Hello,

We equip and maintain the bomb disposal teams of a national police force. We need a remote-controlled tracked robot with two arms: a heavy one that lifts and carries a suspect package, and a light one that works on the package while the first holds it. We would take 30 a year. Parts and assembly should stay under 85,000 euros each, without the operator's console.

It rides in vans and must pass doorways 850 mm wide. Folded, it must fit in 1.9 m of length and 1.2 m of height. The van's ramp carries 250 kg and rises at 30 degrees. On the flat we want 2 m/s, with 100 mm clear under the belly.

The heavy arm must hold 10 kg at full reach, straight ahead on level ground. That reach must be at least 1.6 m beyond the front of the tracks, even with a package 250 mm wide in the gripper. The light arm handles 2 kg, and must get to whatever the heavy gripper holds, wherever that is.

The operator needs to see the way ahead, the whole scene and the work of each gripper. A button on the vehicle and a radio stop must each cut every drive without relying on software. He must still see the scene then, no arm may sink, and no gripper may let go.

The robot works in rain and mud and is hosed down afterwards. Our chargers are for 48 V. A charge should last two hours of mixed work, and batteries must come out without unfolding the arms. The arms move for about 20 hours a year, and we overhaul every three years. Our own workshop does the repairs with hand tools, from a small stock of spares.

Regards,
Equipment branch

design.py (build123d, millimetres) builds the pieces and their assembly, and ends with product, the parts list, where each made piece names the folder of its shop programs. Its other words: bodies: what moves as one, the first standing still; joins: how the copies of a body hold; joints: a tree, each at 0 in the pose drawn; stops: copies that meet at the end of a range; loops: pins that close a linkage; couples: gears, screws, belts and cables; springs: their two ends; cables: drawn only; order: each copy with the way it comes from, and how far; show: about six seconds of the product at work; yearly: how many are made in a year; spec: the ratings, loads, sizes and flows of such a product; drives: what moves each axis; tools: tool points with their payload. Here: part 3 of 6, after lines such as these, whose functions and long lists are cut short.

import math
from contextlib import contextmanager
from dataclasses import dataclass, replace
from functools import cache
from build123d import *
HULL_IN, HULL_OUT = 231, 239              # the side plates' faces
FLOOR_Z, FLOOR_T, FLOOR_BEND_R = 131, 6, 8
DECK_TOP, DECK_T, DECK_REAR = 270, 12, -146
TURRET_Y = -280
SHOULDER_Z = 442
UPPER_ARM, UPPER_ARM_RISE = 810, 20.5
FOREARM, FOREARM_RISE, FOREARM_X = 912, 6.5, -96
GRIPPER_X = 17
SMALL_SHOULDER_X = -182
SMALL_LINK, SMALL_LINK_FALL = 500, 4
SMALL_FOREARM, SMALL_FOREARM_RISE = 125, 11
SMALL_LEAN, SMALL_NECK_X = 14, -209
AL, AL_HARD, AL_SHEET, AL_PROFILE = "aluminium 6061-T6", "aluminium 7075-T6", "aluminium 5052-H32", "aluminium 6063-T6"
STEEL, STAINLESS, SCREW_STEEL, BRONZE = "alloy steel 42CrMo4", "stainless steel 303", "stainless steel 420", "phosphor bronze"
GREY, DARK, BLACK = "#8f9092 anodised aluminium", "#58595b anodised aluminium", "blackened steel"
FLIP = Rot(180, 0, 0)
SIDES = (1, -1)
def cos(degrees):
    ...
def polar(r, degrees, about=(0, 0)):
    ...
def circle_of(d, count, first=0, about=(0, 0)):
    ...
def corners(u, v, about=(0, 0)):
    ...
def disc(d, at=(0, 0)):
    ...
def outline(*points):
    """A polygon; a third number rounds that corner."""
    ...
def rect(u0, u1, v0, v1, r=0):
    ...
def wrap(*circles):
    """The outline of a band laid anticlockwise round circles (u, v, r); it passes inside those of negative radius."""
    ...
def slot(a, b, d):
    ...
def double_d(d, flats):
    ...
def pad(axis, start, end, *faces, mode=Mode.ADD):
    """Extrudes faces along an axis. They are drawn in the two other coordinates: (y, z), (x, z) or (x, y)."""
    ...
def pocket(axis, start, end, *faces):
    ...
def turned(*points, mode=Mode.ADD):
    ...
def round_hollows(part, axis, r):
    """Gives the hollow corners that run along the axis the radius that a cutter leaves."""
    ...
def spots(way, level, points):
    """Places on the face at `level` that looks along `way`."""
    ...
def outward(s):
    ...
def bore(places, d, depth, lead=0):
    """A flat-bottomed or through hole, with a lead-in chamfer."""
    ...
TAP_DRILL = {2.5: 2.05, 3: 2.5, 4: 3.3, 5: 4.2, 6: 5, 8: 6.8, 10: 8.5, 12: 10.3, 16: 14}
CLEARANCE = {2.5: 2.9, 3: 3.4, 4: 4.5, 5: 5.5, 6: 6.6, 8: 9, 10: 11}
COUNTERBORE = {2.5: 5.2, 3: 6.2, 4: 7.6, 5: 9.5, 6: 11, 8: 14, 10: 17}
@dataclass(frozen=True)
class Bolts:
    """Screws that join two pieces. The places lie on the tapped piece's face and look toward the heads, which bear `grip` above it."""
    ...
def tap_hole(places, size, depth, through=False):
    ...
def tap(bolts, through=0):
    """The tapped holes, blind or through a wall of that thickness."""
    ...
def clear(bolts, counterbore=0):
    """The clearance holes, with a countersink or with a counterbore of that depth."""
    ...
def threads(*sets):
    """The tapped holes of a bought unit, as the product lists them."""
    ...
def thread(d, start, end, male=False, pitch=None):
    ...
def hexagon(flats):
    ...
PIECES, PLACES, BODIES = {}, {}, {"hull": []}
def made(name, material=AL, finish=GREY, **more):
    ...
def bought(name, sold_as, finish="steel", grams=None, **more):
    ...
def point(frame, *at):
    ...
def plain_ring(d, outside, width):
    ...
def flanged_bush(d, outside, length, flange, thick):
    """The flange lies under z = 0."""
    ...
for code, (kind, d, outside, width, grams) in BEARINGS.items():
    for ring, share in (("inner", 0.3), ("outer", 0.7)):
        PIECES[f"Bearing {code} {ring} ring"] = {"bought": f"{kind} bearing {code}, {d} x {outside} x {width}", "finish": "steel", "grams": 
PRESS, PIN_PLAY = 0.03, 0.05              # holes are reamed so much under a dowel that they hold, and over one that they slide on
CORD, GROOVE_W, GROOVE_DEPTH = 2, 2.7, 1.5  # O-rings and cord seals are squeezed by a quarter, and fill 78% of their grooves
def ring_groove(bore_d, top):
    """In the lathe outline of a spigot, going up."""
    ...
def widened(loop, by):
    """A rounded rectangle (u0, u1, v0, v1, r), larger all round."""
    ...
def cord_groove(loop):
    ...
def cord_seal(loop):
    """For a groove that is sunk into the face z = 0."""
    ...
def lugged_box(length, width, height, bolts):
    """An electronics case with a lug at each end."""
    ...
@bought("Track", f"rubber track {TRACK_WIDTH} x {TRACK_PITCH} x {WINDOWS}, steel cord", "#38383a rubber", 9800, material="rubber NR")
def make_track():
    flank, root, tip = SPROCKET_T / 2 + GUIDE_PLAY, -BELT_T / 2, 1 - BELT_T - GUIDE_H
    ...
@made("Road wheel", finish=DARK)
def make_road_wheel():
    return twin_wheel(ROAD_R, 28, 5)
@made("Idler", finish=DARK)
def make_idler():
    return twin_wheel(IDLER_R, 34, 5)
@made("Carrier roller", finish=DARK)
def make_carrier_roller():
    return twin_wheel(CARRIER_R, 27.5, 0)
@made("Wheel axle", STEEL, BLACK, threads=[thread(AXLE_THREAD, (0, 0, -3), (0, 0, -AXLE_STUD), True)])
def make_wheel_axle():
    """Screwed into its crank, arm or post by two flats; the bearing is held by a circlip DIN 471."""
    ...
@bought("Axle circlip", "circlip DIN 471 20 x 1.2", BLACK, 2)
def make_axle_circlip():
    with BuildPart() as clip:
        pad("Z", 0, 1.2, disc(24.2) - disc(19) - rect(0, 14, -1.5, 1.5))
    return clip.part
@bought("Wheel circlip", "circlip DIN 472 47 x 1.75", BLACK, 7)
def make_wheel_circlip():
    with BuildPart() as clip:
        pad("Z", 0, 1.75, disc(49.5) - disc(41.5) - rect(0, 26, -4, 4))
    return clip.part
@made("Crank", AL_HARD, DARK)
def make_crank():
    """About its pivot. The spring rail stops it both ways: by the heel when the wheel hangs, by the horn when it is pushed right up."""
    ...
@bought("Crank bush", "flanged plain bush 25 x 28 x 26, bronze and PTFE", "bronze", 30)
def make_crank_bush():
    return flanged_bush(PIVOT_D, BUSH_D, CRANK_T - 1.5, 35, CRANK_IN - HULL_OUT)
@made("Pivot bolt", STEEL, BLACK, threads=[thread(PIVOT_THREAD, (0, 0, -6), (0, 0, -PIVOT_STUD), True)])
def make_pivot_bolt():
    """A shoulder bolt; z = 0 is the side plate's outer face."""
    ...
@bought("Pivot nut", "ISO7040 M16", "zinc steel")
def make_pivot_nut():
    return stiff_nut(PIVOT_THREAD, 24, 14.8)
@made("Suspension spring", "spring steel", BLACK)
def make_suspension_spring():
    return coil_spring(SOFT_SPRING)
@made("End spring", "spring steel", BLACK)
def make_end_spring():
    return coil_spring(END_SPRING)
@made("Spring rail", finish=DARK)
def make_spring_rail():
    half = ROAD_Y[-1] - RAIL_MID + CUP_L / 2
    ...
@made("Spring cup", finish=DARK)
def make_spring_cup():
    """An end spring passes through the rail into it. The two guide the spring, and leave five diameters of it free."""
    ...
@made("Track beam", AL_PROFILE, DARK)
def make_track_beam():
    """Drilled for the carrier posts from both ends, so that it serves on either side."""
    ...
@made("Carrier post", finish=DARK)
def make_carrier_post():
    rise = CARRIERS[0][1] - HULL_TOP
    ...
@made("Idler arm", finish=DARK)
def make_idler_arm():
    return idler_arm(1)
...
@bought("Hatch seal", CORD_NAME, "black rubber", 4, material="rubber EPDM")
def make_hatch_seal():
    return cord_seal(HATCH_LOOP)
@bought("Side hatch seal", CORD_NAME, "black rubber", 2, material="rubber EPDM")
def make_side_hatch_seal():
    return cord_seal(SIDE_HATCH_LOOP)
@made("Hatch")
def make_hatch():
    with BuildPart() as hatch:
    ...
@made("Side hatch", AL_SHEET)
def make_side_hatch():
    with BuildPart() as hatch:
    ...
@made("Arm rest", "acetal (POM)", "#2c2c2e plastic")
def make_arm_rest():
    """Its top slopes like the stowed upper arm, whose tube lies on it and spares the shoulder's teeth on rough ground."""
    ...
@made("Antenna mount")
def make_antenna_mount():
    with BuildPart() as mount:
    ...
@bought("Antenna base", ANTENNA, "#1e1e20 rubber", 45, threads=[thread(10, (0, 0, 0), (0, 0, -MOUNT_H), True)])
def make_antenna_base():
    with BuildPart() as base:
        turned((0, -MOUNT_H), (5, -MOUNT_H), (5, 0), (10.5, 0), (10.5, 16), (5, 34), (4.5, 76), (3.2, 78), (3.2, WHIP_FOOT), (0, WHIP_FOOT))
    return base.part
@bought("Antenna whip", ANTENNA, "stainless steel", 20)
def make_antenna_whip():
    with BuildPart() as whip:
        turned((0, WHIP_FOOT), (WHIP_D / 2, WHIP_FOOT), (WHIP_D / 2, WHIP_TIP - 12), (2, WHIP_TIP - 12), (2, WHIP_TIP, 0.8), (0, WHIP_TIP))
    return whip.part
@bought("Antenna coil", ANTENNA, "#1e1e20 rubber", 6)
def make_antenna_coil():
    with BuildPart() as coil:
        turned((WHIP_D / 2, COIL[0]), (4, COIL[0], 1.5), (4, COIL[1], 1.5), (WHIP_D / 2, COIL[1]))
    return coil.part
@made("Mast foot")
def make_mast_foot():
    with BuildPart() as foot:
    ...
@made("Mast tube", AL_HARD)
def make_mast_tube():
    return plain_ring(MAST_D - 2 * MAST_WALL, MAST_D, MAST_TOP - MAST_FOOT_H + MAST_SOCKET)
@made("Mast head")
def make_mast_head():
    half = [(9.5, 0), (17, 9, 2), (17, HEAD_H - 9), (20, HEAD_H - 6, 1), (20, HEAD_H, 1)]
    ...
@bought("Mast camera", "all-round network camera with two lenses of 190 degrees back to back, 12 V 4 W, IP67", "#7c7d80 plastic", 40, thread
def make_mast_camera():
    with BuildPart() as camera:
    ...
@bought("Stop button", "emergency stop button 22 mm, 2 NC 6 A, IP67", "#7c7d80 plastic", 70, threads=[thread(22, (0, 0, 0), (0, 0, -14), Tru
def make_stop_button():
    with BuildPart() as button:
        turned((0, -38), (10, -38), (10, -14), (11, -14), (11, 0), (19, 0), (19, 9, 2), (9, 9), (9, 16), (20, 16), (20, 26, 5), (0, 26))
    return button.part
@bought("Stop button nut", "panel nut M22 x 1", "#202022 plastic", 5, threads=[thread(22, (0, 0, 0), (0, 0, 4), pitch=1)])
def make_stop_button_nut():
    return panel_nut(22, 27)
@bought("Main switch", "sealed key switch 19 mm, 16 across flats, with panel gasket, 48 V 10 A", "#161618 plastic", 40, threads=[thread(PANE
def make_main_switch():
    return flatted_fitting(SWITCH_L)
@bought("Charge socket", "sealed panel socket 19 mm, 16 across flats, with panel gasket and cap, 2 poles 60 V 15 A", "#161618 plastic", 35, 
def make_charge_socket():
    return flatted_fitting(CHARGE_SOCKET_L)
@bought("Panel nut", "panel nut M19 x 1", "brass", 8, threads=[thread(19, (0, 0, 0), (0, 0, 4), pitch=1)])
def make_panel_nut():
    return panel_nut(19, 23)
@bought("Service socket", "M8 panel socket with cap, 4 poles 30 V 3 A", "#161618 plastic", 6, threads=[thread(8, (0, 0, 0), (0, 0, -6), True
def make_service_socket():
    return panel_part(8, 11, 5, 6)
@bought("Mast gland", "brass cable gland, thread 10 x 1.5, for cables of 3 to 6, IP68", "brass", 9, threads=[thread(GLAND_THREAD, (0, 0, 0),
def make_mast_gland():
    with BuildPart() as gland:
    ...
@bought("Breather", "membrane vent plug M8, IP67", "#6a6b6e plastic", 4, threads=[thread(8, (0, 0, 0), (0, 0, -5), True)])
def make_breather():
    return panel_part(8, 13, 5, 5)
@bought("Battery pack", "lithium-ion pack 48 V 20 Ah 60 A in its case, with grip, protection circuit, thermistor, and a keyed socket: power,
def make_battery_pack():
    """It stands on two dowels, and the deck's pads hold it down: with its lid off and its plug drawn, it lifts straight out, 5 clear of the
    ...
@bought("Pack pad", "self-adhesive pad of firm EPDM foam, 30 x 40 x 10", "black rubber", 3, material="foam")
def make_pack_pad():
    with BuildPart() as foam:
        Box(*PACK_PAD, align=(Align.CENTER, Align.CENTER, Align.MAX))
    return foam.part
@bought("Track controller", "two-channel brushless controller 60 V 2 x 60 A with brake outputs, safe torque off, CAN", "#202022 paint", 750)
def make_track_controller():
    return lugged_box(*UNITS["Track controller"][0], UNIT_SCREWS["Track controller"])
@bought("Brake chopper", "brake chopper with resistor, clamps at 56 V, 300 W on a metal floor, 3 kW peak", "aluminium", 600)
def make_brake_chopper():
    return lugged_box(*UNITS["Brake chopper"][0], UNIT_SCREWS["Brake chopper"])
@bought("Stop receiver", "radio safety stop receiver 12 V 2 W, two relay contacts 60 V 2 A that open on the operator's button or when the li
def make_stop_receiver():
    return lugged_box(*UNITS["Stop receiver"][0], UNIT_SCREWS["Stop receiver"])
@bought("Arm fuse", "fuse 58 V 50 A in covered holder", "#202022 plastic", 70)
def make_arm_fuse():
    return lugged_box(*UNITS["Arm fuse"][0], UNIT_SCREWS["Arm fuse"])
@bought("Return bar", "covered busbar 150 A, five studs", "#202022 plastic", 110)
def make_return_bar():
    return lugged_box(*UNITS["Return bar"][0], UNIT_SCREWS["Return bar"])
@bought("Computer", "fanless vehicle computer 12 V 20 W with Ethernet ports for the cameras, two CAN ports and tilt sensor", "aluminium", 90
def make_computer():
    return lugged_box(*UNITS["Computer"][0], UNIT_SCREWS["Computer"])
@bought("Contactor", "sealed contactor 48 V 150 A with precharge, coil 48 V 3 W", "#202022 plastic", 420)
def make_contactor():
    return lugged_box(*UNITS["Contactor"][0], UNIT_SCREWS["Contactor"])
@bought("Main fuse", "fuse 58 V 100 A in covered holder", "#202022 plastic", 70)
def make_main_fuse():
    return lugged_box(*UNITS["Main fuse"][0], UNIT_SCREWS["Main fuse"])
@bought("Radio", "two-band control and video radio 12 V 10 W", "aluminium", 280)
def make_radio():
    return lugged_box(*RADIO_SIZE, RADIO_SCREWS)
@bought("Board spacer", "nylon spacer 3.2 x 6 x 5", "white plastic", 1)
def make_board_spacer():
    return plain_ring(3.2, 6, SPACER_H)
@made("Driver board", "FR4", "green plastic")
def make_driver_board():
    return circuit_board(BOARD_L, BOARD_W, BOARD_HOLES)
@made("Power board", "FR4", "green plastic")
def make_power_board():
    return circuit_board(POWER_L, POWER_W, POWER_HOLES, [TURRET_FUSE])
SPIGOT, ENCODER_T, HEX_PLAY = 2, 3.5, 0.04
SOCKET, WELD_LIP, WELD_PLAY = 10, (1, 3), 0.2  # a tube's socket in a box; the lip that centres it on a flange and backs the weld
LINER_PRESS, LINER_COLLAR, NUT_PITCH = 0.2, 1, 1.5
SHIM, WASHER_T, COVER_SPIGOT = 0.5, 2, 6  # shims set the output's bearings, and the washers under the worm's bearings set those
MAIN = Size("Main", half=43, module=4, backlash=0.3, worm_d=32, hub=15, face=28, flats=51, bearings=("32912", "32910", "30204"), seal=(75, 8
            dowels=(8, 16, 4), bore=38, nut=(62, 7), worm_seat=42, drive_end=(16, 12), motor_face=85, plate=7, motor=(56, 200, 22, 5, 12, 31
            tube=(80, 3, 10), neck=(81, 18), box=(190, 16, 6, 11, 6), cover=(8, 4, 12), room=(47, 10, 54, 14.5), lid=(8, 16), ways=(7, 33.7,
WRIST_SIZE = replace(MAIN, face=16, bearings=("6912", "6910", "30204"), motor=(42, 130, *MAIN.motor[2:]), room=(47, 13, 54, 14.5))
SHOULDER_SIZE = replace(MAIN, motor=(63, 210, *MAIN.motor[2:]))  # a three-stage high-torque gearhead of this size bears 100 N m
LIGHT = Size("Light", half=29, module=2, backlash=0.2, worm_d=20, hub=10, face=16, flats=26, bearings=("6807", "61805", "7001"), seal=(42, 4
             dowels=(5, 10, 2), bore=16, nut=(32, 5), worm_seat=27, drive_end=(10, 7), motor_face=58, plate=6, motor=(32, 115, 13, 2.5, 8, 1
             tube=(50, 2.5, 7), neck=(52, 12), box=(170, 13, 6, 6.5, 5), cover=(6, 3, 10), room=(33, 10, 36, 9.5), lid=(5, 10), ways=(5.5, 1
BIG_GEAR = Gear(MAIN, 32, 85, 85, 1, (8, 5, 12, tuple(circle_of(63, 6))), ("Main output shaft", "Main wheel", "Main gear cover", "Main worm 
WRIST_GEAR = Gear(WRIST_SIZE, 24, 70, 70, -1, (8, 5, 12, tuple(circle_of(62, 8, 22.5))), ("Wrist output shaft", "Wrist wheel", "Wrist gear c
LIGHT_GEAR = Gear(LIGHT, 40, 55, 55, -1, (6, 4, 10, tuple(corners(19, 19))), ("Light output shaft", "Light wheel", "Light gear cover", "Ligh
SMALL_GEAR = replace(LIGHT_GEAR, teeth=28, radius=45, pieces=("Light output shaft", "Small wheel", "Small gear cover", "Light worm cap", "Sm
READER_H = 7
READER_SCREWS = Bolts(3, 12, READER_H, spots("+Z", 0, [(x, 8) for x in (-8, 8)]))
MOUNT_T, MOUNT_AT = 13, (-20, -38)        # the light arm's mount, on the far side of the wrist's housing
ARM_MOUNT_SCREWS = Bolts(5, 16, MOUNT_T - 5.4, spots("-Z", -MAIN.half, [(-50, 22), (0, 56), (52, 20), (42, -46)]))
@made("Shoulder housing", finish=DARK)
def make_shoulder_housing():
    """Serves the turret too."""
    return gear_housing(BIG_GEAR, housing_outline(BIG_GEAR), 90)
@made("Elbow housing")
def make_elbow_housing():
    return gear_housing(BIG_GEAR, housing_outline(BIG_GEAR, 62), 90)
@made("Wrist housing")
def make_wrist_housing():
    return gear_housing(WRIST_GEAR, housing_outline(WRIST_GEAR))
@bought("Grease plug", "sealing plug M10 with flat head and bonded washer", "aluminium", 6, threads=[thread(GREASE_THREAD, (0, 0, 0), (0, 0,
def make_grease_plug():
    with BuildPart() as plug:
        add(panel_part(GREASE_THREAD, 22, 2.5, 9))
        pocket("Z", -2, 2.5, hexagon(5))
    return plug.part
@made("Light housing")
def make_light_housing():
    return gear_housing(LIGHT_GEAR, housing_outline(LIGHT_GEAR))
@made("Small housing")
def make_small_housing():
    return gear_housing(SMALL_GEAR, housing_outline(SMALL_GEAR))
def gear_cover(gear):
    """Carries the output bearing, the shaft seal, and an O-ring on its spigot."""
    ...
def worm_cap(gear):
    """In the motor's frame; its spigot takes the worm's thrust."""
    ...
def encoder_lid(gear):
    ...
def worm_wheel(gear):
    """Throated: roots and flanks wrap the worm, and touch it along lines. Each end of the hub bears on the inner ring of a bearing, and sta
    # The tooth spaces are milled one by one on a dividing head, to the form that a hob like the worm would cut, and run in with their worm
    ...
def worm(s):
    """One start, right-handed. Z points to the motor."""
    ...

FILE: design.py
def output_shaft(s):
    """Hollow for the cables; the locknut clamps the far bearing and the wheel against its shoulder. The dowels in its flange carry the torque."""
    d, low, high = s.flange
    hex_r, end = s.flats / cos(30) / 2, s.nut_z - ENCODER_T - 0.5
    with BuildPart() as shaft:
        turned((s.bore / 2, end, 1), (s.back[0] / 2 - 2, end), (s.back[0] / 2 - 2, s.nut_z - 0.5), (s.back[0] / 2, s.nut_z - 0.5, 0.5), (s.back[0] / 2, -s.hub + 0.5), (hex_r, -s.hub + 0.5),
               (hex_r, s.hub), (s.front[0] / 2, s.hub), (s.front[0] / 2, low), (d / 2, low), (d / 2, high, 0.5), (s.bore / 2, high, 1))
        pocket("Z", -s.hub, s.hub, disc(2 * hex_r + 2) - hexagon(s.flats) - disc(s.back[0]))
        tap(s.output_screws(0, 0), through=high - low)
        bore(s.dowel_spots, s.dowels[0] - PRESS, high - low)
    return shaft.part


def nut_thread(s, male):
    start = s.nut_z * male
    return [thread(s.back[0], (0, 0, start), (0, 0, start + s.nut[1]), male, NUT_PITCH)]


def locknut(s):
    """A ring nut for a pin spanner, set with thread locker. A slotted nut to DIN 981 would not pass the bearing's shoulder."""
    with BuildPart() as nut:
        pad("Z", 0, s.nut[1], disc(s.nut[0]) - disc(s.back[0]))
        pocket("Z", 0, s.nut[1] / 2, *(disc(5, p) for p in circle_of(s.nut[0] + 1, 4)))
    return nut.part


def encoder_ring(s):
    with BuildPart() as ring:
        pad("Z", 0, ENCODER_T, disc(s.nut[0]) - disc(s.back[0] - 3.95))
    return ring.part


def motor_plate(s):
    """In the motor's frame; its spigot holds the worm's bearing, and its recesses centre the motor's nose and the link's flange."""
    spigot = s.thrust[1] / 2 - 0.02
    with BuildPart() as plate:
        pad("Z", s.motor_face, s.link_start, rect(-s.half, s.half, -s.half, s.half, 3))
        turned((0.85 * spigot, s.worm_end), (spigot, s.worm_end, 0.5), (spigot, s.motor_face), (0.85 * spigot, s.motor_face))
        pocket("Z", s.motor_z, s.link_start, disc(s.spigot_d + 0.05) - disc(1.25 * s.pilot))
        bore(spots("+Z", s.link_start, [(0, 0)]), s.pilot, SPIGOT, 0.4)
        pocket("Z", s.motor_face, s.link_start, disc(s.motor[2] + 0.7), *(disc(s.liner[1] - LINER_PRESS, at) for at in s.lanes))
        bore(spots("-Z", s.motor_face, s.lanes), s.liner[2] + 0.3, LINER_COLLAR)
        clear(s.motor_screws)
        clear(s.corner_screws)
    return plate.part


def cable_bush(s):
    return flanged_bush(*s.liner[:2], s.plate - SPIGOT - LINER_COLLAR, s.liner[2], LINER_COLLAR)


def gearmotor(s):
    mouth, nose, shoulder, end = s.motor[2] / 2 + 0.1, s.pilot / 2 - 0.01, s.link_start + 0.5, s.motor_z + s.motor[1]
    with BuildPart() as motor:
        turned((0, s.motor_z + 10), (mouth, s.motor_z + 10), (mouth, s.motor_z), (nose, s.motor_z, 0.3), (nose, shoulder), (s.motor[0] / 2, shoulder), (s.motor[0] / 2, end, 1), (0, end))
        tap(s.motor_screws)
    return motor.part


def hollow_output(d, drive_end, mouth, end):
    """A gearmotor's output, with a socket for a shaft end with two flats."""
    shaft, flats, length = drive_end
    with BuildPart() as output:
        pad("Z", mouth, end, disc(d))
        pocket("Z", mouth, mouth + math.copysign(length + 1, end - mouth), double_d(shaft + 0.05, flats + 0.04))
    return output.part


def gearmotor_output(s):
    return hollow_output(s.motor[2], (*s.drive_end, s.drive_end[0]), s.motor_face - 5 - s.drive_end[0], s.motor_z + 9.9)


def flange_outline(s):
    way, lip, neck = s.tube_bore / 2 - WELD_LIP[0], (s.tube_bore - WELD_PLAY) / 2, s.neck[0] / 2
    return [(way, 0.2 - SPIGOT), (s.spigot_d / 2, 0.2 - SPIGOT, 0.4), (s.spigot_d / 2, 0), (neck, 0), (neck, s.flange_l, neck - s.tube_bore / 2 - 1), (lip, s.flange_l),
            (lip, s.flange_l + WELD_LIP[1], 0.3), (way, s.flange_l + WELD_LIP[1])]


def link_flange(s):
    """Its neck takes the weld clear of the screws' heads. The bevel is filled by a butt weld through the tube's whole wall (58 MPa at the shoulder with the rated load);
    face, spigot and holes are cut after welding."""
    with BuildPart() as flange:
        pad("Z", 0, s.tube[2], rect(-s.half, s.half, -s.half, s.half, 3) - disc(s.tube_bore))
        turned(*flange_outline(s))
        clear(s.corner_screws.moved(Pos(0, 0, -s.link_start)))
    return flange.part


def link_tube(s, name):
    return plain_ring(s.tube_bore, s.tube[0], TUBE_L[name])


def box_lid_screws(s):
    length, _, side, _, thick = s.box
    return Bolts(2.5, 8, thick - 2.8, spots("+Z", s.half, [(k * (length / 2 - 11) / 3, y * (s.half - 0.55 * side)) for k in (-3, -1, 1, 3) for y in SIDES]))


def tube_socket(s, place, way_d, depth):
    """The tube is welded in all round: the bevel of the mouth is filled, and a fillet laid over it."""
    bore([place], s.tube[0] + WELD_PLAY, SOCKET, s.tube[1] / 2)
    bore([place], way_d, depth)


JUNCTION_SIZE, JUNCTION_BOSS = (56, 44, 14), 6  # on the floor of a main box
JUNCTION = Pos(0, 0, MAIN.box[2] / 2 - MAIN.half + JUNCTION_BOSS)
JUNCTION_SCREWS = Bolts(3, 8, 3, spots("+Z", 0, [(s * (JUNCTION_SIZE[0] / 2 + 9), 0) for s in SIDES]))


def driver_box(s):
    """A length of the link, along X, with room for two boards under its lid."""
    length, end, side, corner, _ = s.box
    with BuildPart() as box:
        Box(length, 2 * s.half, 2 * s.half)
        pocket("Z", side / 2 - s.half, s.half, rect(end - length / 2, length / 2 - end, side - s.half, s.half - side, corner))
        for k in SIDES:
            tube_socket(s, spots(outward(k), k * length / 2, [(0, 0)])[0], min(s.tube_bore, 2 * (s.half - side) - 1), end + corner)
        tap(box_lid_screws(s))
        if s is MAIN:
            pad("Z", side / 2 - s.half, JUNCTION.position.Z, *(disc(10, (p.position.X, 0)) for p in JUNCTION_SCREWS.places))
            tap(JUNCTION_SCREWS.moved(JUNCTION))
    return box.part


BOARD_SCREWS, BOARD_X, BOSS_D = Bolts(3, 8, BOARD_T, spots("+Z", 0, BOARD_HOLES)), 35, 7  # the boards hang under the lid


def board_frames(s):
    return [Pos(k * BOARD_X, 0, s.half - SPACER_H) * Rot(0, 180, 90 - 90 * k) for k in SIDES]


def box_lid(s):
    length, thick, screws = s.box[0] - 4, s.box[4], box_lid_screws(s)
    with BuildPart() as lid:
        pad("Z", s.half, s.half + thick, rect(-length / 2, length / 2, -s.half, s.half, 9))
        pocket("Z", s.half + screws.grip, s.half + thick, *(slot((p.position.X, p.position.Y), (p.position.X, 1.2 * p.position.Y), COUNTERBORE[screws.size]) for p in screws.places))
        clear(screws)
        for frame in board_frames(s):
            pad("Z", s.half - SPACER_H, s.half, *(disc(BOSS_D, point(frame, *p, 0)[:2]) for p in BOARD_HOLES))
            tap(BOARD_SCREWS.moved(frame))
    return lid.part


SHORT_SPAN, MIDDLE_SPAN, HUB_FRONT = 67, 190, 60
LONG_SPAN = UPPER_ARM - 2 * MAIN.link_start - MAIN.box[0] - MIDDLE_SPAN
LIGHT_SPAN = (SMALL_LINK - LIGHT.box[0]) / 2 - LIGHT.link_start
TUBE_L = {"Short tube": SHORT_SPAN + 2 * SOCKET, "Middle tube": MIDDLE_SPAN + SOCKET - MAIN.flange_l, "Long tube": LONG_SPAN + SOCKET - MAIN.flange_l, "Light tube": LIGHT_SPAN + SOCKET - LIGHT.flange_l}
SHOULDER_MOTOR, ARM_MOTOR, WRIST_MOTOR, LIGHT_MOTOR = (f"planetary gear motor, brushless, with spring brake and encoder, 48 V 4900 rpm {rating}"
                                                       for rating in ("540 W, 63 mm high-torque gearhead 92:1, 75 N m", "480 W, 54:1, 39 N m", "180 W, 47:1, 13 N m", "130 W, 28:1, 5.6 N m"))


@made("Main wheel", BRONZE, "bronze")
def make_main_wheel():
    return worm_wheel(BIG_GEAR)


@made("Main gear cover")
def make_main_gear_cover():
    return gear_cover(BIG_GEAR)


@made("Main worm cap")
def make_main_worm_cap():
    return worm_cap(BIG_GEAR)


@made("Main encoder lid")
def make_main_encoder_lid():
    return encoder_lid(BIG_GEAR)

for cover in ("gear cover", "worm cap", "encoder lid"):
    PIECES["Dark " + cover] = {**PIECES["Main " + cover], "finish": DARK}


@made("Wrist output shaft", AL_HARD, DARK, threads=nut_thread(WRIST_SIZE, True))
def make_wrist_output_shaft():
    return output_shaft(WRIST_SIZE)


@made("Wrist wheel", BRONZE, "bronze")
def make_wrist_wheel():
    return worm_wheel(WRIST_GEAR)


@made("Wrist gear cover")
def make_wrist_gear_cover():
    return gear_cover(WRIST_GEAR)


@made("Wrist worm cap")
def make_wrist_worm_cap():
    return worm_cap(WRIST_GEAR)


@made("Light wheel", BRONZE, "bronze")
def make_light_wheel():
    return worm_wheel(LIGHT_GEAR)


@made("Light gear cover")
def make_light_gear_cover():
    return gear_cover(LIGHT_GEAR)


@made("Light worm cap")
def make_light_worm_cap():
    return worm_cap(LIGHT_GEAR)


@made("Light encoder lid")
def make_light_encoder_lid():
    return encoder_lid(LIGHT_GEAR)


@made("Small wheel", BRONZE, "bronze")
def make_small_wheel():
    return worm_wheel(SMALL_GEAR)


@made("Small gear cover")
def make_small_gear_cover():
    return gear_cover(SMALL_GEAR)


@made("Small encoder lid")
def make_small_encoder_lid():
    return encoder_lid(SMALL_GEAR)


@made("Main worm", STEEL, "steel")
def make_main_worm():
    return worm(MAIN)


@made("Main output shaft", STEEL, BLACK, threads=nut_thread(MAIN, True))
def make_main_output_shaft():
    return output_shaft(MAIN)


@made("Main locknut", STEEL, BLACK, threads=nut_thread(MAIN, False))
def make_main_locknut():
    return locknut(MAIN)


@bought("Main shaft seal", "radial shaft seal 60 x 75 x 8, NBR", "black rubber", 12, material="rubber NBR")
def make_main_shaft_seal():
    return plain_ring(MAIN.front[0], *MAIN.seal)


@bought("Main shim", "peelable shim 76 x 84 x 0.5", "brass", 4)
def make_main_shim():
    return plain_ring(MAIN.seal[0] + 1, MAIN.front[1] - 1, SHIM)


@bought("Main worm washer", "pack of shim rings DIN 988, 20 x 28 x 2, made up from 1.5 to 2.3 in steps of 0.05", "steel", 5)
def make_main_worm_washer():
    """Cap and motor plate leave 114.5 for the worm's 80, two bearings of 15.25 to 15.45, and two packs. These are picked, at 1.8 to 2, for an end play under 0.05."""
    return plain_ring(MAIN.thrust[0] + 0.1, 28, WASHER_T)


@bought("Main cable bush", "PTFE shoulder bush 6 x 7, 5 long", "white plastic", 0.15, material="PTFE")
def make_main_cable_bush():
    return cable_bush(MAIN)


@bought("Main encoder ring", "magnetic code ring for an absolute encoder, bore 46", "#4a4038 plastic", 20)
def make_main_encoder_ring():
    return encoder_ring(MAIN)


@made("Main motor plate")
def make_main_motor_plate():
    return motor_plate(MAIN)


@made("Main link flange")
def make_main_link_flange():
    return link_flange(MAIN)


@made("Main driver box")
def make_main_driver_box():
    return driver_box(MAIN)


@made("Main box lid")
def make_main_box_lid():
    return box_lid(MAIN)


@made("Light worm", STEEL, "steel")
def make_light_worm():
    return worm(LIGHT)


@made("Light output shaft", STEEL, BLACK, threads=nut_thread(LIGHT, True))
def make_light_output_shaft():
    return output_shaft(LIGHT)


@made("Light locknut", STEEL, BLACK, threads=nut_thread(LIGHT, False))
def make_light_locknut():
    return locknut(LIGHT)


@bought("Light shaft seal", "radial shaft seal 35 x 42 x 4, NBR", "black rubber", 3, material="rubber NBR")
def make_light_shaft_seal():
    return plain_ring(LIGHT.front[0], *LIGHT.seal)


@bought("Light shim", "peelable shim 42.5 x 46.5 x 0.5", "brass", 1)
def make_light_shim():
    return plain_ring(LIGHT.seal[0] + 0.5, LIGHT.front[1] - 0.5, SHIM)


@bought("Light worm washer", "support washer with shims DIN 988, 12 x 18 x 2", "steel", 2)
def make_light_worm_washer():
    return plain_ring(LIGHT.thrust[0] + 0.1, 18, WASHER_T)


@bought("Light cable bush", "PTFE shoulder bush 5 x 6, 4 long", "white plastic", 0.11, material="PTFE")
def make_light_cable_bush():
    return cable_bush(LIGHT)


@bought("Light encoder ring", "magnetic code ring for an absolute encoder, bore 21", "#4a4038 plastic", 6)
def make_light_encoder_ring():
    return encoder_ring(LIGHT)


@made("Light motor plate")
def make_light_motor_plate():
    return motor_plate(LIGHT)


@made("Light link flange")
def make_light_link_flange():
    return link_flange(LIGHT)


@made("Light driver box")
def make_light_driver_box():
    return driver_box(LIGHT)


@made("Light box lid")
def make_light_box_lid():
    return box_lid(LIGHT)


@bought("Shoulder gearmotor", SHOULDER_MOTOR, "#2b2b2d paint", 3100, threads=threads(MAIN.motor_screws))
def make_shoulder_gearmotor():
    return gearmotor(SHOULDER_SIZE)


@bought("Shoulder gearmotor output", SHOULDER_MOTOR, "steel", 120)
def make_shoulder_gearmotor_output():
    return gearmotor_output(MAIN)


@bought("Arm gearmotor", ARM_MOTOR, "#2b2b2d paint", 2250, threads=threads(MAIN.motor_screws))
def make_arm_gearmotor():
    return gearmotor(MAIN)


@bought("Arm gearmotor output", ARM_MOTOR, "steel", 120)
def make_arm_gearmotor_output():
    return gearmotor_output(MAIN)


@bought("Wrist gearmotor", WRIST_MOTOR, "#2b2b2d paint", 850, threads=threads(WRIST_SIZE.motor_screws))
def make_wrist_gearmotor():
    return gearmotor(WRIST_SIZE)


@bought("Wrist gearmotor output", WRIST_MOTOR, "steel", 70)
def make_wrist_gearmotor_output():
    return gearmotor_output(WRIST_SIZE)


@bought("Light gearmotor", LIGHT_MOTOR, "#2b2b2d paint", 480, threads=threads(LIGHT.motor_screws))
def make_light_gearmotor():
    return gearmotor(LIGHT)


@bought("Light gearmotor output", LIGHT_MOTOR, "steel", 25)
def make_light_gearmotor_output():
    return gearmotor_output(LIGHT)


@made("Short tube")
def make_short_tube():
    return link_tube(MAIN, "Short tube")


@made("Middle tube")
def make_middle_tube():
    return link_tube(MAIN, "Middle tube")


@made("Long tube")
def make_long_tube():
    return link_tube(MAIN, "Long tube")


@made("Light tube")
def make_light_tube():
    return link_tube(LIGHT, "Light tube")


@bought("Encoder head", "read head of an absolute encoder, 17 bit, 5 V 0.1 A", "#1d5a35 plastic", 4)
def make_encoder_head():
    with BuildPart() as head:
        pad("Z", 0, READER_H, rect(-12, 12, 0, 12, 2))
        clear(READER_SCREWS)
    return head.part


@bought("Bus junction", "junction block 48 V 50 A with fused branches on keyed plugs, CAN hub and Ethernet switch that feeds its cameras", "#202022 plastic", 70)
def make_bus_junction():
    return lugged_box(*JUNCTION_SIZE, JUNCTION_SCREWS)


SLIP_RING_L, SLIP_RING_COLLAR = 34, (20, 1.5)  # in the light arm's hollow shafts


@bought("Slip ring", "capsule slip ring 16 x 34, 48 V, two poles of 10 A, CAN and Ethernet pairs", "#202022 plastic", 20)
def make_slip_ring():
    """Its rotor turns inside, on the leads from the housing."""
    r, (collar, thick) = LIGHT.bore / 2 - 0.04, SLIP_RING_COLLAR
    with BuildPart() as capsule:
        turned((0, -SLIP_RING_L), (r, -SLIP_RING_L, 0.5), (r, 0), (collar / 2, 0), (collar / 2, thick), (0, thick))
    return capsule.part


@bought("Converter", "DC converter 48 V to 24 V 10 A on a base plate", "#202022 plastic", 110)
def make_converter():
    with BuildPart() as converter:
        pad("Z", 0, BOARD_T, rect(-BOARD_L / 2, BOARD_L / 2, -BOARD_W / 2, BOARD_W / 2, 2))
        pad("Z", 0, 16, rect(-24, 24, -BOARD_W / 2, BOARD_W / 2, 2))
        clear(BOARD_SCREWS)
    return converter.part


# ================================================================ turret, pedestal and elbow hub

TURRET_Z, DISC_R, DISC_BOTTOM, DISC_TOP = 198, 115, DECK_TOP + 1, 288
TURRET = Location(Plane((0, TURRET_Y, TURRET_Z), x_dir=(0, 1, 0), z_dir=(0, 0, 1)))
WEB, SEAT_PLAY = 10, 0.06
OUTPUT_SCREWS = MAIN.output_screws(20, WEB)
PEDESTAL_IN, PEDESTAL_OUT, PEDESTAL_R, PEDESTAL_NECK, PEDESTAL_FOOT, PEDESTAL_ROUND = 46, 95, 72, 47, 62, 18
CABLE_X, COVER_SHEET = 76, 3
DISC_RING_SCREWS = Bolts(6, 25, RING_H - 6.4, spots("-Z", DECK_Z, circle_of((RING_BORE + RING_SPLIT) / 2, 8, 22.5)))
# Three seals shut the turret: a V-ring between disc and deck, an O-ring on the lid's spigot, and a cord under the pedestal, round its screws and its cable way
V_RING_SEAT, V_RING_H, V_RING_W = 208, 8, 6.5
LID_SPIGOT, LID_GROOVE = 6, DISC_TOP - 2
PEDESTAL_LOOP = (PEDESTAL_IN + 3, PEDESTAL_OUT - 4.5, 4.5 - PEDESTAL_FOOT, PEDESTAL_FOOT - 4.5, 12)
TUNNEL_W, TUNNEL_TOP, TURRET_CLOCK = 14, DISC_TOP - LID_SPIGOT - 1, 45
PEDESTAL_SCREWS = Bolts(10, 25, DISC_TOP - DISC_BOTTOM - 10.5, spots("-Z", DISC_TOP, [(x, y) for x in (58, 80) for y in (-48, 48)]))
DISC_LID_SCREWS = Bolts(3, 8, COVER_SHEET, spots("+Z", DISC_TOP, [polar(66, a) for a in (67.5, 157.5, 202.5, 292.5)]), "sunk")
SLEWING_RING = "crossed roller ring 100 x 160 x 16 with mounting holes, sealed, 3000 N m of tilt"


def output_holes(s, screws, frame=Location()):
    """For the screws and the dowels of an output flange."""
    clear(screws.moved(frame))
    bore([frame * p * Pos(0, 0, screws.grip) for p in s.dowel_spots], s.dowels[0] + PIN_PLAY, screws.grip)


# The slewing ring alone guides the turret, and the gear hangs from the disc by its shaft. The torque arm keeps its housing from turning (54 MPa at peak torque);
# it is slender, and follows half a millimetre of misalignment with under 200 N
TURRET_MOTOR, TIE_H, FOOT_X, FOOT_HALF = (BIG_GEAR.centres, TURRET_Z), 16, -185, 22
TURRET_SCREWS = MAIN.corner_screws.moved(TURRET * BIG_GEAR.motor_frame)
FOOT_SCREWS = Bolts(8, 20, TURRET_WALL_T, spots("+Y", TURRET_WALL_Y, [(FOOT_X + s * 11, TURRET_Z + s * 11) for s in SIDES]))
FOOT_DOWELS = spots("+Y", TURRET_WALL_Y, [(FOOT_X + s * 11, TURRET_Z - s * 11) for s in SIDES])


@made("Torque arm", AL_HARD)
def make_torque_arm():
    (x, z), half, front = TURRET_MOTOR, MAIN.half, TURRET_Y + MAIN.link_start
    foot = rect(FOOT_X - FOOT_HALF, FOOT_X + FOOT_HALF, z - FOOT_HALF, z + FOOT_HALF, 3)
    with BuildPart() as arm:
        pad("Y", front, front + MAIN.tube[2], rect(x - half, x + half, z - half, z + half, 3), rect(FOOT_X, x, z - TIE_H / 2, z + TIE_H / 2), foot)
        round_hollows(arm, Axis.Y, 10.5)
        pad("Y", front, TURRET_WALL_Y, foot)
        pocket("Y", front, TURRET_WALL_Y, disc(MAIN.tube_bore, TURRET_MOTOR))
        clear(TURRET_SCREWS)
        tap(FOOT_SCREWS, through=TURRET_WALL_Y - front)
        bore(FOOT_DOWELS, MAIN.dowels[0] - PRESS, TURRET_WALL_Y - front)
    return arm.part


@made("Turret wall")
def make_turret_wall():
    """Props the deck behind the turret and anchors the torque arm. The motor reaches through it."""
    (x, z), half, rear = TURRET_MOTOR, MAIN.half, TURRET_WALL_Y + TURRET_WALL_T
    with BuildPart() as wall:
        pad("Y", TURRET_WALL_Y, rear, rect(-HULL_IN, HULL_IN, FLOOR_Z, DECK_Z))
        pocket("Y", TURRET_WALL_Y, rear, rect(x - half, x + half, z - half, z + half, 9), *(rect(*ends, FLOOR_Z + 18, DECK_Z - 22, 14) for ends in ((-150, 0), (145, 200))))
        clear(FOOT_SCREWS)
        bore([p * FLIP for p in FOOT_DOWELS], MAIN.dowels[0] + PIN_PLAY, TURRET_WALL_T)
        tap(DECK_WALL_SCREWS)
        for s in SIDES:
            tap(side_screws(s, "turret wall"))
    return wall.part


@bought("Slewing ring outer", SLEWING_RING, "steel", 820, threads=threads(RING_SCREWS))
def make_slewing_ring_outer():
    with BuildPart() as ring:
        pad("Z", -RING_H, 0, disc(RING_D) - disc(RING_SPLIT + 0.1))
        tap(RING_SCREWS, through=RING_H)
    return ring.part


@bought("Slewing ring inner", SLEWING_RING, "steel", 650)
def make_slewing_ring_inner():
    with BuildPart() as ring:
        pad("Z", -RING_H, 0, disc(RING_SPLIT) - disc(RING_BORE))
        clear(DISC_RING_SCREWS.moved(Pos(0, 0, -DECK_Z)), RING_H - DISC_RING_SCREWS.grip)
    return ring.part


@made("Turret disc", finish=DARK)
def make_turret_disc():
    """About the turret's axis. A tunnel in its underside leads the cables from the well in the middle, under the lid's seal, to the pedestal."""
    seat, pilot, flange = TURRET_Z + MAIN.flange[2], RING_BORE / 2 - 0.02, MAIN.flange[0] / 2
    with BuildPart() as plate:
        turned((MAIN.bore / 2, seat), (flange + SEAT_PLAY / 2, seat), (flange + SEAT_PLAY / 2, seat - 4, 0.5), (pilot, seat - 4, 0.5), (pilot, DECK_Z), (RING_SPLIT / 2 - 1, DECK_Z),
               (RING_SPLIT / 2 - 1, DISC_BOTTOM), (V_RING_SEAT / 2, DISC_BOTTOM, 0.5), (V_RING_SEAT / 2, DECK_TOP + V_RING_H), (DISC_R, DECK_TOP + V_RING_H), (DISC_R, DISC_TOP, 2),
               (flange, DISC_TOP, 0.8), (flange, seat + WEB), (MAIN.bore / 2, seat + WEB))
        pocket("Z", seat - 4, TUNNEL_TOP, slot((flange, 0), (CABLE_X, 0), TUNNEL_W))
        pocket("Z", TUNNEL_TOP, DISC_TOP, slot((CABLE_X - 6, 0), (CABLE_X, 0), TUNNEL_W))
        pocket("Z", DISC_TOP - GROOVE_DEPTH, DISC_TOP, cord_groove(PEDESTAL_LOOP))
        output_holes(MAIN, OUTPUT_SCREWS, Pos(0, 0, TURRET_Z) * Rot(0, 0, TURRET_CLOCK))
        tap(DISC_RING_SCREWS)
        clear(PEDESTAL_SCREWS, 10.5)
        tap(DISC_LID_SCREWS)
    return plate.part


@bought("Turret seal", "V-ring VL-200, for shafts of 195 to 210, fitted 8 wide, NBR", "black rubber", 25, material="rubber NBR")
def make_turret_seal():
    """Its bore is 182 when free, and it holds by its stretch on the disc; its greased lip is pressed on the deck, at z = 0."""
    r = V_RING_SEAT / 2
    with BuildPart() as seal:
        turned((r, V_RING_H), (r, 2), (r + V_RING_W - 0.5, -0.2), (r + V_RING_W, 0.8), (r + 2, 2.8), (r + V_RING_W, 2.8), (r + V_RING_W, V_RING_H))
    return seal.part


@bought("Pedestal seal", CORD_NAME, "black rubber", 1, material="rubber EPDM")
def make_pedestal_seal():
    return cord_seal(PEDESTAL_LOOP)


@made("Turret lid", finish=DARK)
def make_turret_lid():
    """Its spigot plugs the disc's well, and is hollow over the cables' coil."""
    spigot, low, top = MAIN.flange[0] / 2 - 0.06, DISC_TOP - LID_SPIGOT, DISC_TOP + COVER_SHEET
    with BuildPart() as lid:
        turned((0, DISC_TOP), (spigot - 5, DISC_TOP), (spigot - 5, low, 1), (spigot, low, 0.5), *ring_groove(MAIN.flange[0], LID_GROOVE), (spigot, DISC_TOP), (72, DISC_TOP), (72, top), (0, top))
        pocket("Z", DISC_TOP, top, rect(PEDESTAL_IN - 0.3, 73, -73, 73))
        clear(DISC_LID_SCREWS)
    return lid.part


def output_seat(s, face, web, outside, screws):
    """Takes an output flange; the screws' heads lie in a pocket that is open to the outside."""
    pocket("Z", face, s.flange[2], disc(s.flange[0] + SEAT_PLAY))
    pocket("Z", face, outside, disc(s.bore + 6 * (s is LIGHT)))
    pocket("Z", s.flange[2] + web, outside, disc(s.flange[0]))
    output_holes(s, screws)


# The pedestal is drawn about the shoulder's axis Z, with Y up.
PEDESTAL = Location(Plane((0, 0, SHOULDER_Z), x_dir=(0, 1, 0), z_dir=(1, 0, 0)))
PEDESTAL_H = SHOULDER_Z - DISC_TOP
PEDESTAL_LID_SCREWS = Bolts(3, 8, COVER_SHEET, spots("+Z", PEDESTAL_OUT, circle_of(96, 6)), "sunk")
PEDESTAL_PLUG = Bolts(6, 8, -1, spots("-X", -PEDESTAL_R, [(0, 73)]), "set")  # shuts a hole for accessories


def pedestal_outline(shrink=0):
    waist = (PEDESTAL_NECK + 70, -92, -70 - shrink)
    foot = (PEDESTAL_FOOT - shrink, -PEDESTAL_H)
    return wrap((0, 0, PEDESTAL_R - shrink), (-waist[0], *waist[1:]), (-foot[0], foot[1], 0), (*foot, 0), waist)


@made("Pedestal", finish=DARK)
def make_pedestal():
    with BuildPart() as post:
        pad("Z", PEDESTAL_IN, PEDESTAL_OUT, pedestal_outline())
        fillet(post.edges().group_by(Axis.Z)[-1].sort_by(Axis.Y)[1:], PEDESTAL_ROUND)
        output_seat(MAIN, PEDESTAL_IN, WEB, PEDESTAL_OUT, OUTPUT_SCREWS)
        bore(spots("-Y", -PEDESTAL_H, [(0, CABLE_X)]), TUNNEL_W, PEDESTAL_H - 30)
        tap(PEDESTAL_SCREWS.within(PEDESTAL))
        tap(PEDESTAL_LID_SCREWS)
        tap(PEDESTAL_PLUG)
    return post.part


@made("Pedestal lid", AL_SHEET, DARK)
def make_pedestal_lid():
    with BuildPart() as lid:
        pad("Z", PEDESTAL_OUT, PEDESTAL_OUT + COVER_SHEET, disc(106))
        clear(PEDESTAL_LID_SCREWS)
    return lid.part


HUB_IN, HUB_OUT, HUB_REAR, HUB_HALF = 46, 143, 50, 47
HUB_LID_SCREWS = Bolts(3, 10, 3, spots("+Z", HUB_OUT, [(x, s * y) for s in SIDES for x, y in ((-38, 35), (30, 40))]), "sunk")


def hub_outline(inset=0):
    front, rear, half = HUB_FRONT - inset, inset - HUB_REAR, HUB_HALF - inset
    return outline((front, -half, 4), (front, half, 4), (rear, half, 18 - inset), (rear, -half, 18 - inset))


@made("Elbow hub")
def make_elbow_hub():
    """About the elbow's axis Z; the forearm runs along X."""
    with BuildPart() as hub:
        pad("Z", HUB_IN, HUB_OUT, hub_outline())
        output_seat(MAIN, HUB_IN, WEB, HUB_OUT, OUTPUT_SCREWS)
        tube_socket(MAIN, spots("+X", HUB_FRONT, [(0, -FOREARM_X)])[0], 60, HUB_FRONT - 30)
        tap(HUB_LID_SCREWS)
    return hub.part


@made("Elbow hub lid", AL_SHEET)
def make_elbow_hub_lid():
    with BuildPart() as lid:
        pad("Z", HUB_OUT, HUB_OUT + HUB_LID_SCREWS.grip, hub_outline(1.5))
        clear(HUB_LID_SCREWS)
    return lid.part


# ================================================================ hollow-shaft actuators of the wrists

@dataclass(frozen=True)
class Actuator:
    """z = 0 is the face that it is mounted by. What it turns is pushed on the output and held by radial screws."""
    case: tuple                # diameter, length
    flange: tuple              # diameter, thickness, and across its flats if it is squared
    screws: tuple              # size, length, pitch circle, count
    output: tuple              # diameter, top
    radial: tuple              # screw size, z, ways

    @property
    def mounting(self):
        size, length, pitch_circle, count = self.screws
        return Bolts(size, length, self.flange[1], spots("+Z", 0, circle_of(pitch_circle, count, 180 / count)), "sunk")

    def radial_screws(self, outside, length):
        r, z = self.output[0] / 2, self.radial[1]
        return [Bolts(self.radial[0], length, outside - r - 0.3, spots(way, r if way[0] == "+" else -r, [(0, z)]), "sunk") for way in self.radial[2:]]


# The circular splines of sizes 20, 11 and 17 are 70, 40 and 60 across. The pitch actuator is 60 long: motor, brake and encoder lie in its case, gear and bearing in its output drum.
ROLL = Actuator((80, 72), (114, 10, 90), (5, 20, 100, 4), (62, 25), (5, 18, "+X", "-X", "+Y", "-Y"))
LIGHT_ROLL = Actuator((46, 44), (62, 6), (3, 12, 54, 4), (42, 17), (4, 12, "+X", "-X"))
FLAT = Actuator((70, 28), (84, 4), (3, 10, 77, 8), (66, 32), (3, 11, "+X", "+Y", "-Y"))
ROLL_NAME, LIGHT_ROLL_NAME = (f"hollow-shaft strain wave actuator with driver, brake, encoder and slip ring for supply, CAN and an Ethernet pair, {rating}" for rating in ("size 20, 24 V 80 W, 100:1, 45 N m", "size 11, 48 V 25 W, 100:1, 8 N m"))
FLAT_NAME = "short strain wave actuator with brake, encoder and slip ring for supply, CAN and an Ethernet pair, without driver, sealed, size 17, 48 V 40 W, 100:1, 20 N m"

LEAD_WAY, PAIR_WAY = 9, 4.5
ROLL_TAPS, LIGHT_ROLL_TAPS = ROLL.radial_screws(ROLL.output[0] / 2, 10), LIGHT_ROLL.radial_screws(LIGHT_ROLL.output[0] / 2, 7)
FLAT_TAPS = FLAT.radial_screws(FLAT.output[0] / 2, 6)


def actuator_case(a):
    with BuildPart() as case:
        pad("Z", -a.case[1], 0, disc(a.case[0]))
        pad("Z", 0, a.flange[1], disc(a.flange[0]))
        for flats in a.flange[2:]:
            pad("Z", -a.case[1], a.flange[1], rect(-flats / 2, flats / 2, -flats / 2, flats / 2), mode=Mode.INTERSECT)
        pocket("Z", -6, a.flange[1], disc(a.output[0] + 0.2))
        clear(a.mounting)
    return case.part


def actuator_output(a, *holes):
    with BuildPart() as output:
        turned((0, -5.9), (a.output[0] / 2, -5.9), (a.output[0] / 2, a.output[1], 0.5), (0, a.output[1]))
        for bolts in holes:
            tap(bolts)
    return output.part


@bought("Roll actuator", ROLL_NAME, "aluminium", 1250)
def make_roll_actuator():
    return actuator_case(ROLL)


@bought("Roll actuator output", ROLL_NAME, "steel", 260, threads=threads(*ROLL_TAPS))
def make_roll_actuator_output():
    return actuator_output(ROLL, *ROLL_TAPS)


@bought("Light actuator", LIGHT_ROLL_NAME, "aluminium", 300)
def make_light_actuator():
    return actuator_case(LIGHT_ROLL)


@bought("Light actuator output", LIGHT_ROLL_NAME, "steel", 80, threads=threads(*LIGHT_ROLL_TAPS))
def make_light_actuator_output():
    return actuator_output(LIGHT_ROLL, *LIGHT_ROLL_TAPS)


@bought("Flat actuator", FLAT_NAME, "aluminium", 470)
def make_flat_actuator():
    return actuator_case(FLAT)


@bought("Flat actuator output", FLAT_NAME, "aluminium", 290, threads=threads(*FLAT_TAPS))
def make_flat_actuator_output():
    return actuator_output(FLAT, *FLAT_TAPS)


def clear_radially(bolts):
    """The hole of a radial screw, right into the round seat."""
    clear(bolts, 0.5)
    bore([bolts.places[0] * Pos(0, 0, 0.1)], CLEARANCE[bolts.size], 1)


def actuator_seat(a, frame, depth, leads=(), lead_depth=None):
    """Leads that leave the side of the case slide in along grooves, at those angles."""
    bore([frame], a.case[0] + 0.1, depth, 0.4)
    for angle in leads:
        bore([frame * Pos(*polar(a.case[0] / 2, angle))], LEAD_WAY, lead_depth or depth)
    tap(a.mounting.moved(frame))


# ================================================================ main wrist and cameras
# Drawn about the roll axis Z, with Y up and the pitch axis along X.

WRIST_HALF, WRIST_OPEN, WRIST_HIGH, WRIST_REAR, WRIST_FRONT, WRIST_WALL, WRIST_NOSE = 61, 49, 46, -48, 95, 5, 12
WRIST_OUTPUT = Location(Plane((FOREARM_X - GRIPPER_X, 0, 0), x_dir=(0, 0, 1), z_dir=(1, 0, 0)))
WRIST_LID_SCREWS = Bolts(3, 16, WRIST_HALF - WRIST_OPEN - 3.3, spots("+X", WRIST_OPEN, [(k * y, z) for k in SIDES for y, z in ((41.5, WRIST_REAR + 15), (40, WRIST_FRONT - 6))]))
WRIST_BACK_T = 10
WRIST_BACK_SCREWS = Bolts(4, 8, 2, spots("-Z", WRIST_REAR, corners((WRIST_OPEN + WRIST_HALF) / 2, 39)))
CAMERA_HALF, CAMERA_FACE_T, CAMERA_UP, CAMERA_ROOM = 29, 6, 20, (25, 15, 10.5)
FACE_SCREWS = Bolts(3, 12, CAMERA_FACE_T, spots("+Z", 0, corners(CAMERA_HALF - 4, CAMERA_UP - 4)), "sunk")
WINDOW_D, WINDOW_T, BEZEL_D = 28, 2.5, 35


@dataclass(frozen=True)
class CameraBox:
    base: float                # y of its underside
    top: float
    rear: float
    front: float               # z of the seat for its face
    depth: float               # of its room
    screw: int                 # length
    way_x: float = 0           # of the hole for its cable

    frame = property(lambda c: Pos(0, c.top - CAMERA_UP, c.front))
    way = property(lambda c: c.front - c.depth + 4)
    socket = property(lambda c: spots("-Z", c.rear, [(0, c.top - CAMERA_UP)])[0])

    @property
    def screws(self):
        return Bolts(4, self.screw, self.screw - 5, spots("+Y", self.base, [(x, (self.rear + self.front - self.depth) / 2) for x in (-18, 18)]))


MAIN_CAMERA = CameraBox(WRIST_HIGH, 92, 44, 149, 80, 40, -17)
LIGHT_CAMERA = CameraBox(32, 72, -36, 52, 66, 35)
SPOT_AT, SPOT_THREAD = 14, 6
RANGE_SCREWS = Bolts(4, 30, 25, spots("-Y", -WRIST_HIGH, [(x, 58) for x in (-16, 16)]))
RANGE_WAY = 72


def wrist_outline(inset=0, nose=0):
    high, rear, front = WRIST_HIGH - inset, WRIST_REAR + inset, WRIST_FRONT - nose
    return outline(*((y, z, r * bool(inset)) for y, z, r in ((-high, rear, 24), (high, rear, 24), (high, front, 11), (-high, front, 11))))


@made("Wrist body")
def make_wrist_body():
    floor = FOREARM_X - GRIPPER_X + MAIN.flange[2] + WEB
    with BuildPart() as body:
        pad("X", -WRIST_HALF, WRIST_OPEN, wrist_outline())
        pocket("X", floor, WRIST_OPEN, wrist_outline(WRIST_WALL, WRIST_NOSE))
        pocket("X", -WRIST_HALF, floor - WEB, disc(MAIN.flange[0] + SEAT_PLAY))
        pocket("X", -WRIST_HALF, floor, disc(MAIN.bore))
        output_holes(MAIN, OUTPUT_SCREWS, WRIST_OUTPUT)
        actuator_seat(ROLL, Pos(0, 0, WRIST_FRONT), WRIST_NOSE + 12)
        pocket("Z", WRIST_REAR, WRIST_REAR + 10, rect(-36, 24, -26, 26, 9))
        tap(WRIST_LID_SCREWS)
        tap(WRIST_BACK_SCREWS)
        for bolts, way, y, at in ((MAIN_CAMERA.screws, "+Y", WRIST_HIGH, (MAIN_CAMERA.way_x, MAIN_CAMERA.way)), (RANGE_SCREWS, "-Y", -WRIST_HIGH, (0, RANGE_WAY))):
            tap(bolts, through=WRIST_WALL)
            bore(spots(way, y, [at]), 7, WRIST_WALL + 3)
    return body.part


@made("Wrist lid")
def make_wrist_lid():
    with BuildPart() as lid:
        pad("X", WRIST_OPEN, WRIST_HALF, wrist_outline())
        pocket("X", WRIST_OPEN, WRIST_HALF - 3, wrist_outline(WRIST_WALL, WRIST_NOSE))
        clear(WRIST_LID_SCREWS, 3.3)
        tap(WRIST_BACK_SCREWS)
    return lid.part


@made("Wrist back")
def make_wrist_back():
    """Over the window through which the plugs are reached."""
    back = WRIST_REAR - WRIST_BACK_T
    with BuildPart() as lid:
        pad("X", -WRIST_HALF, WRIST_HALF, outline((-WRIST_HIGH, WRIST_REAR), (-WRIST_HIGH, back + 6), (18 - WRIST_HIGH, back, 40), (WRIST_HIGH - 18, back, 40), (WRIST_HIGH, back + 6), (WRIST_HIGH, WRIST_REAR)))
        pocket("Z", back + 3, WRIST_REAR, rect(8 - WRIST_HALF, WRIST_HALF - 8, -26, 26, 9))
        clear(WRIST_BACK_SCREWS, WRIST_BACK_T)
    return lid.part


def spot_frames(c):
    """On the box's sides, with X along the camera's view."""
    return [Location(Plane((k * CAMERA_HALF, c.top - SPOT_AT - 2, c.front - 42), x_dir=(0, 0, 1), z_dir=(k, 0, 0))) for k in SIDES]


def camera_box(c, lamps=False):
    u, v, r = CAMERA_ROOM
    with BuildPart() as box:
        pad("X", -CAMERA_HALF, CAMERA_HALF, outline((c.base, c.rear), (c.top, c.rear, 10), (c.top, c.front), (c.base, c.front)))
        pocket("Z", c.front - c.depth, c.front, rect(-u, u, c.top - CAMERA_UP - v, c.top - CAMERA_UP + v, r))
        bore(spots("-Y", c.base, [(c.way_x, c.way)]), 13, c.top - CAMERA_UP - c.base - v + 3)
        clear(c.screws, c.top - c.base - c.screws.grip)
        tap(FACE_SCREWS.moved(c.frame))
        tap_hole([c.socket], 8, 8)
        bore([c.socket], TAP_DRILL[8], c.front - c.depth - c.rear)
        if lamps:
            tap_hole(spot_frames(c), SPOT_THREAD, CAMERA_HALF - u + 3, through=True)
    return box.part


@made("Main camera box")
def make_main_camera_box():
    return camera_box(MAIN_CAMERA, lamps=True)


@made("Light camera box")
def make_light_camera_box():
    return camera_box(LIGHT_CAMERA)


@made("Camera face")
def make_camera_face():
    with BuildPart() as face:
        pad("Z", 0, CAMERA_FACE_T, rect(-CAMERA_HALF, CAMERA_HALF, -CAMERA_UP, CAMERA_UP, 2))
        pocket("Z", CAMERA_FACE_T - WINDOW_T - 0.5, CAMERA_FACE_T, disc(WINDOW_D + 0.3))
        pocket("Z", CAMERA_FACE_T - 0.5, CAMERA_FACE_T, disc(BEZEL_D))
        pocket("Z", 0, CAMERA_FACE_T, disc(20))
        clear(FACE_SCREWS)
        clear(CAMERA_SCREWS, CAMERA_FACE_T - CAMERA_SCREWS.grip)
    return face.part


def window(d):
    with BuildPart() as glass:
        pad("Z", 0, WINDOW_T, disc(d))
    return glass.part


@bought("Camera window", "toughened glass disc 28 x 2.5", "#8d9296 glass", 4, material="glass")
def make_camera_window():
    return window(WINDOW_D)


@bought("Nose window", "toughened glass disc 48 x 2.5", "#8d9296 glass", 11, material="glass")
def make_nose_window():
    return window(48)


@bought("Spot lamp", "LED spot 12 to 60 V, 1 W, with M6 stem, IP67", "aluminium", 6, threads=[thread(SPOT_THREAD, (0, 0, 0), (0, 0, -5), True)])
def make_spot_lamp():
    with BuildPart() as lamp:
        turned((0, -5), (SPOT_THREAD / 2, -5), (SPOT_THREAD / 2, 0), (4.5, 0), (4.5, 3), (7, 8), (7, 10), (0, 10))
    return lamp.part


@bought("Work lamp", "right-angle LED spot 12 to 60 V, 1 W, on an M6 swivel stem, IP67", "aluminium", 8, threads=[thread(SPOT_THREAD, (0, 0, 0), (0, 0, -5), True)])
def make_work_lamp():
    """Its lens looks along X."""
    with BuildPart() as lamp:
        turned((0, -5), (SPOT_THREAD / 2, -5), (SPOT_THREAD / 2, 0), (4.5, 0), (4.5, 5), (0, 5))
        pad("X", -7, 9, disc(12, (0, 7)))
        pocket("X", 8, 9, disc(10, (0, 7)))
    return lamp.part


@bought("Range finder", "laser range finder 24 V 2 W, 0.05 to 10 m, IP67", "#85868a plastic", 130)
def make_range_finder():
    low, front = -WRIST_HIGH - 32, MAIN_CAMERA.front
    with BuildPart() as finder:
        pad("Z", 50, front, rect(-25, 25, low, -WRIST_HIGH, 2))
        bore(spots("+Z", front, [(0, low + 15)]), 12, 1.5)
        bore(spots("+Z", front, [(x, low + 15) for x in (-10, 10)]), 3.4, 2)
        clear(RANGE_SCREWS, 32 - RANGE_SCREWS.grip)
    return finder.part


# ================================================================ light arm

MOUNT_SEAT = Pos(*MOUNT_AT, 1.5 - MAIN.half - MOUNT_T - LIGHT.flange[2])
MOUNT_WEB = 5.5
LIGHT_MOUNT_SCREWS, LIGHT_OUTPUT_SCREWS = LIGHT.output_screws(12, MOUNT_WEB, "sunk"), LIGHT.output_screws(12, 6)


@made("Light arm mount")
def make_light_arm_mount():
    """Closes the room of the wrist's encoder, and holds the light arm's first shaft."""
    inside, outside, tip = -MAIN.half, -MAIN.half - MOUNT_T, WRIST_GEAR.tip
    with BuildPart() as mount:
        pad("Z", outside, inside, wrap((0, 0, 64), (*tip, 20), (42, -46, 9)))
        pocket("Z", outside + 1.5 + MOUNT_WEB, inside, wrap((0, 0, MAIN.room[0]), (*tip, MAIN.room[3]), (*MOUNT_AT, 30)))
        pocket("Z", outside, outside + 1.5, disc(LIGHT.flange[0] + SEAT_PLAY, MOUNT_AT))
        pocket("Z", outside, inside, disc(LIGHT.bore + 6, MOUNT_AT))
        output_holes(LIGHT, LIGHT_MOUNT_SCREWS, MOUNT_SEAT)
        clear(ARM_MOUNT_SCREWS, 5.4)
    return mount.part


# The light forearm is drawn about its elbow's axis Z and runs along X; the neck about the pitch axis Z, with Y up.
LIGHT_HUB_R, LIGHT_END_R, LIGHT_HUB_IN, CHEEK_Z, CHEEK_TOP = 42, 43, 30, 64, 74
LIGHT_LID_SCREWS = Bolts(3, 8, COVER_SHEET, spots("+Z", CHEEK_TOP, [polar(35, a) for a in (70, 180, 290)] + circle_of(76, 4, 45, (SMALL_FOREARM, 0))), "sunk")
PITCH_SEAT = Pos(0, 0, (CHEEK_Z + CHEEK_TOP) / 2 - FLAT.radial[1])
FLAT_SCREWS, FOREARM_WAY = FLAT.radial_screws(LIGHT_END_R, 16), (24, 6)  # the cable way under the lid: width, depth
BARREL_R, BARREL_IN, BARREL_OUT, STEM_HALF, STEM_TOP = 45, 30.5, 62, 37, 66
NECK_Z = SMALL_SHOULDER_X - SMALL_NECK_X
YAW_TOP, YAW_HALF, YAW_LONG = 118, 32, 43
YAW_PAD = (36, 28, 2.5)                   # raised on the housing's outer side: length, height, thickness
NECK_WAY_Z, PAIR_LEAD, PAIR_YAW = 44, 128, (-11, 43)  # the camera's pair leaves the pitch actuator at that angle, passes the driver, and enters the yaw housing there
PAIR_X, PAIR_Y = polar(FLAT.case[0] / 2, PAIR_LEAD)
PITCH_DRIVER, PITCH_DRIVER_Y = (36, 18, 10), 48  # in a pocket of the neck's stem
PITCH_DRIVER_SCREWS = Bolts(2.5, 12, 6, spots("+Y", PITCH_DRIVER_Y, [(s * 13.5, NECK_WAY_Z) for s in SIDES]))
NECK_SCREWS = Bolts(5, 50, 40, spots("+Y", STEM_TOP, [(x, 47) for x in (-30, 30)]))
YAW = Location(Plane((0, YAW_TOP, NECK_Z), x_dir=(0, 0, -1), z_dir=(0, 1, 0)))


def light_forearm_outline():
    return wrap((0, 0, LIGHT_HUB_R), (SMALL_FOREARM, 0, LIGHT_END_R))


@made("Light forearm")
def make_light_forearm():
    end = (SMALL_FOREARM, 0)
    with BuildPart() as link:
        pad("Z", CHEEK_Z, CHEEK_TOP, light_forearm_outline())
        pad("Z", LIGHT_HUB_IN, CHEEK_Z, disc(2 * LIGHT_HUB_R))
        output_seat(LIGHT, LIGHT_HUB_IN, LIGHT_OUTPUT_SCREWS.grip, CHEEK_TOP, LIGHT_OUTPUT_SCREWS)
        pocket("Z", CHEEK_TOP - FOREARM_WAY[1], CHEEK_TOP, slot((0, 0), end, FOREARM_WAY[0]))
        bore(spots("-Z", CHEEK_Z, [end]), FLAT.output[0] + 0.05, CHEEK_TOP - CHEEK_Z, 0.4)
        for bolts in FLAT_SCREWS:
            clear_radially(bolts.moved(Pos(*end) * PITCH_SEAT))
        tap(LIGHT_LID_SCREWS)
    return link.part


@made("Light forearm lid", AL_SHEET)
def make_light_forearm_lid():
    # The pitch actuator's drum stands 13 out through it, as no shorter unit of that rating is sold
    with BuildPart() as lid:
        pad("Z", CHEEK_TOP, CHEEK_TOP + COVER_SHEET, light_forearm_outline() - disc(FLAT.output[0] + 0.6, (SMALL_FOREARM, 0)))
        clear(LIGHT_LID_SCREWS)
    return lid.part


def pitch_driver_outline(play=0):
    length, width, _ = PITCH_DRIVER
    return rect(*widened((-length / 2, length / 2, NECK_WAY_Z - width / 2, NECK_WAY_Z + width / 2, 4), play))
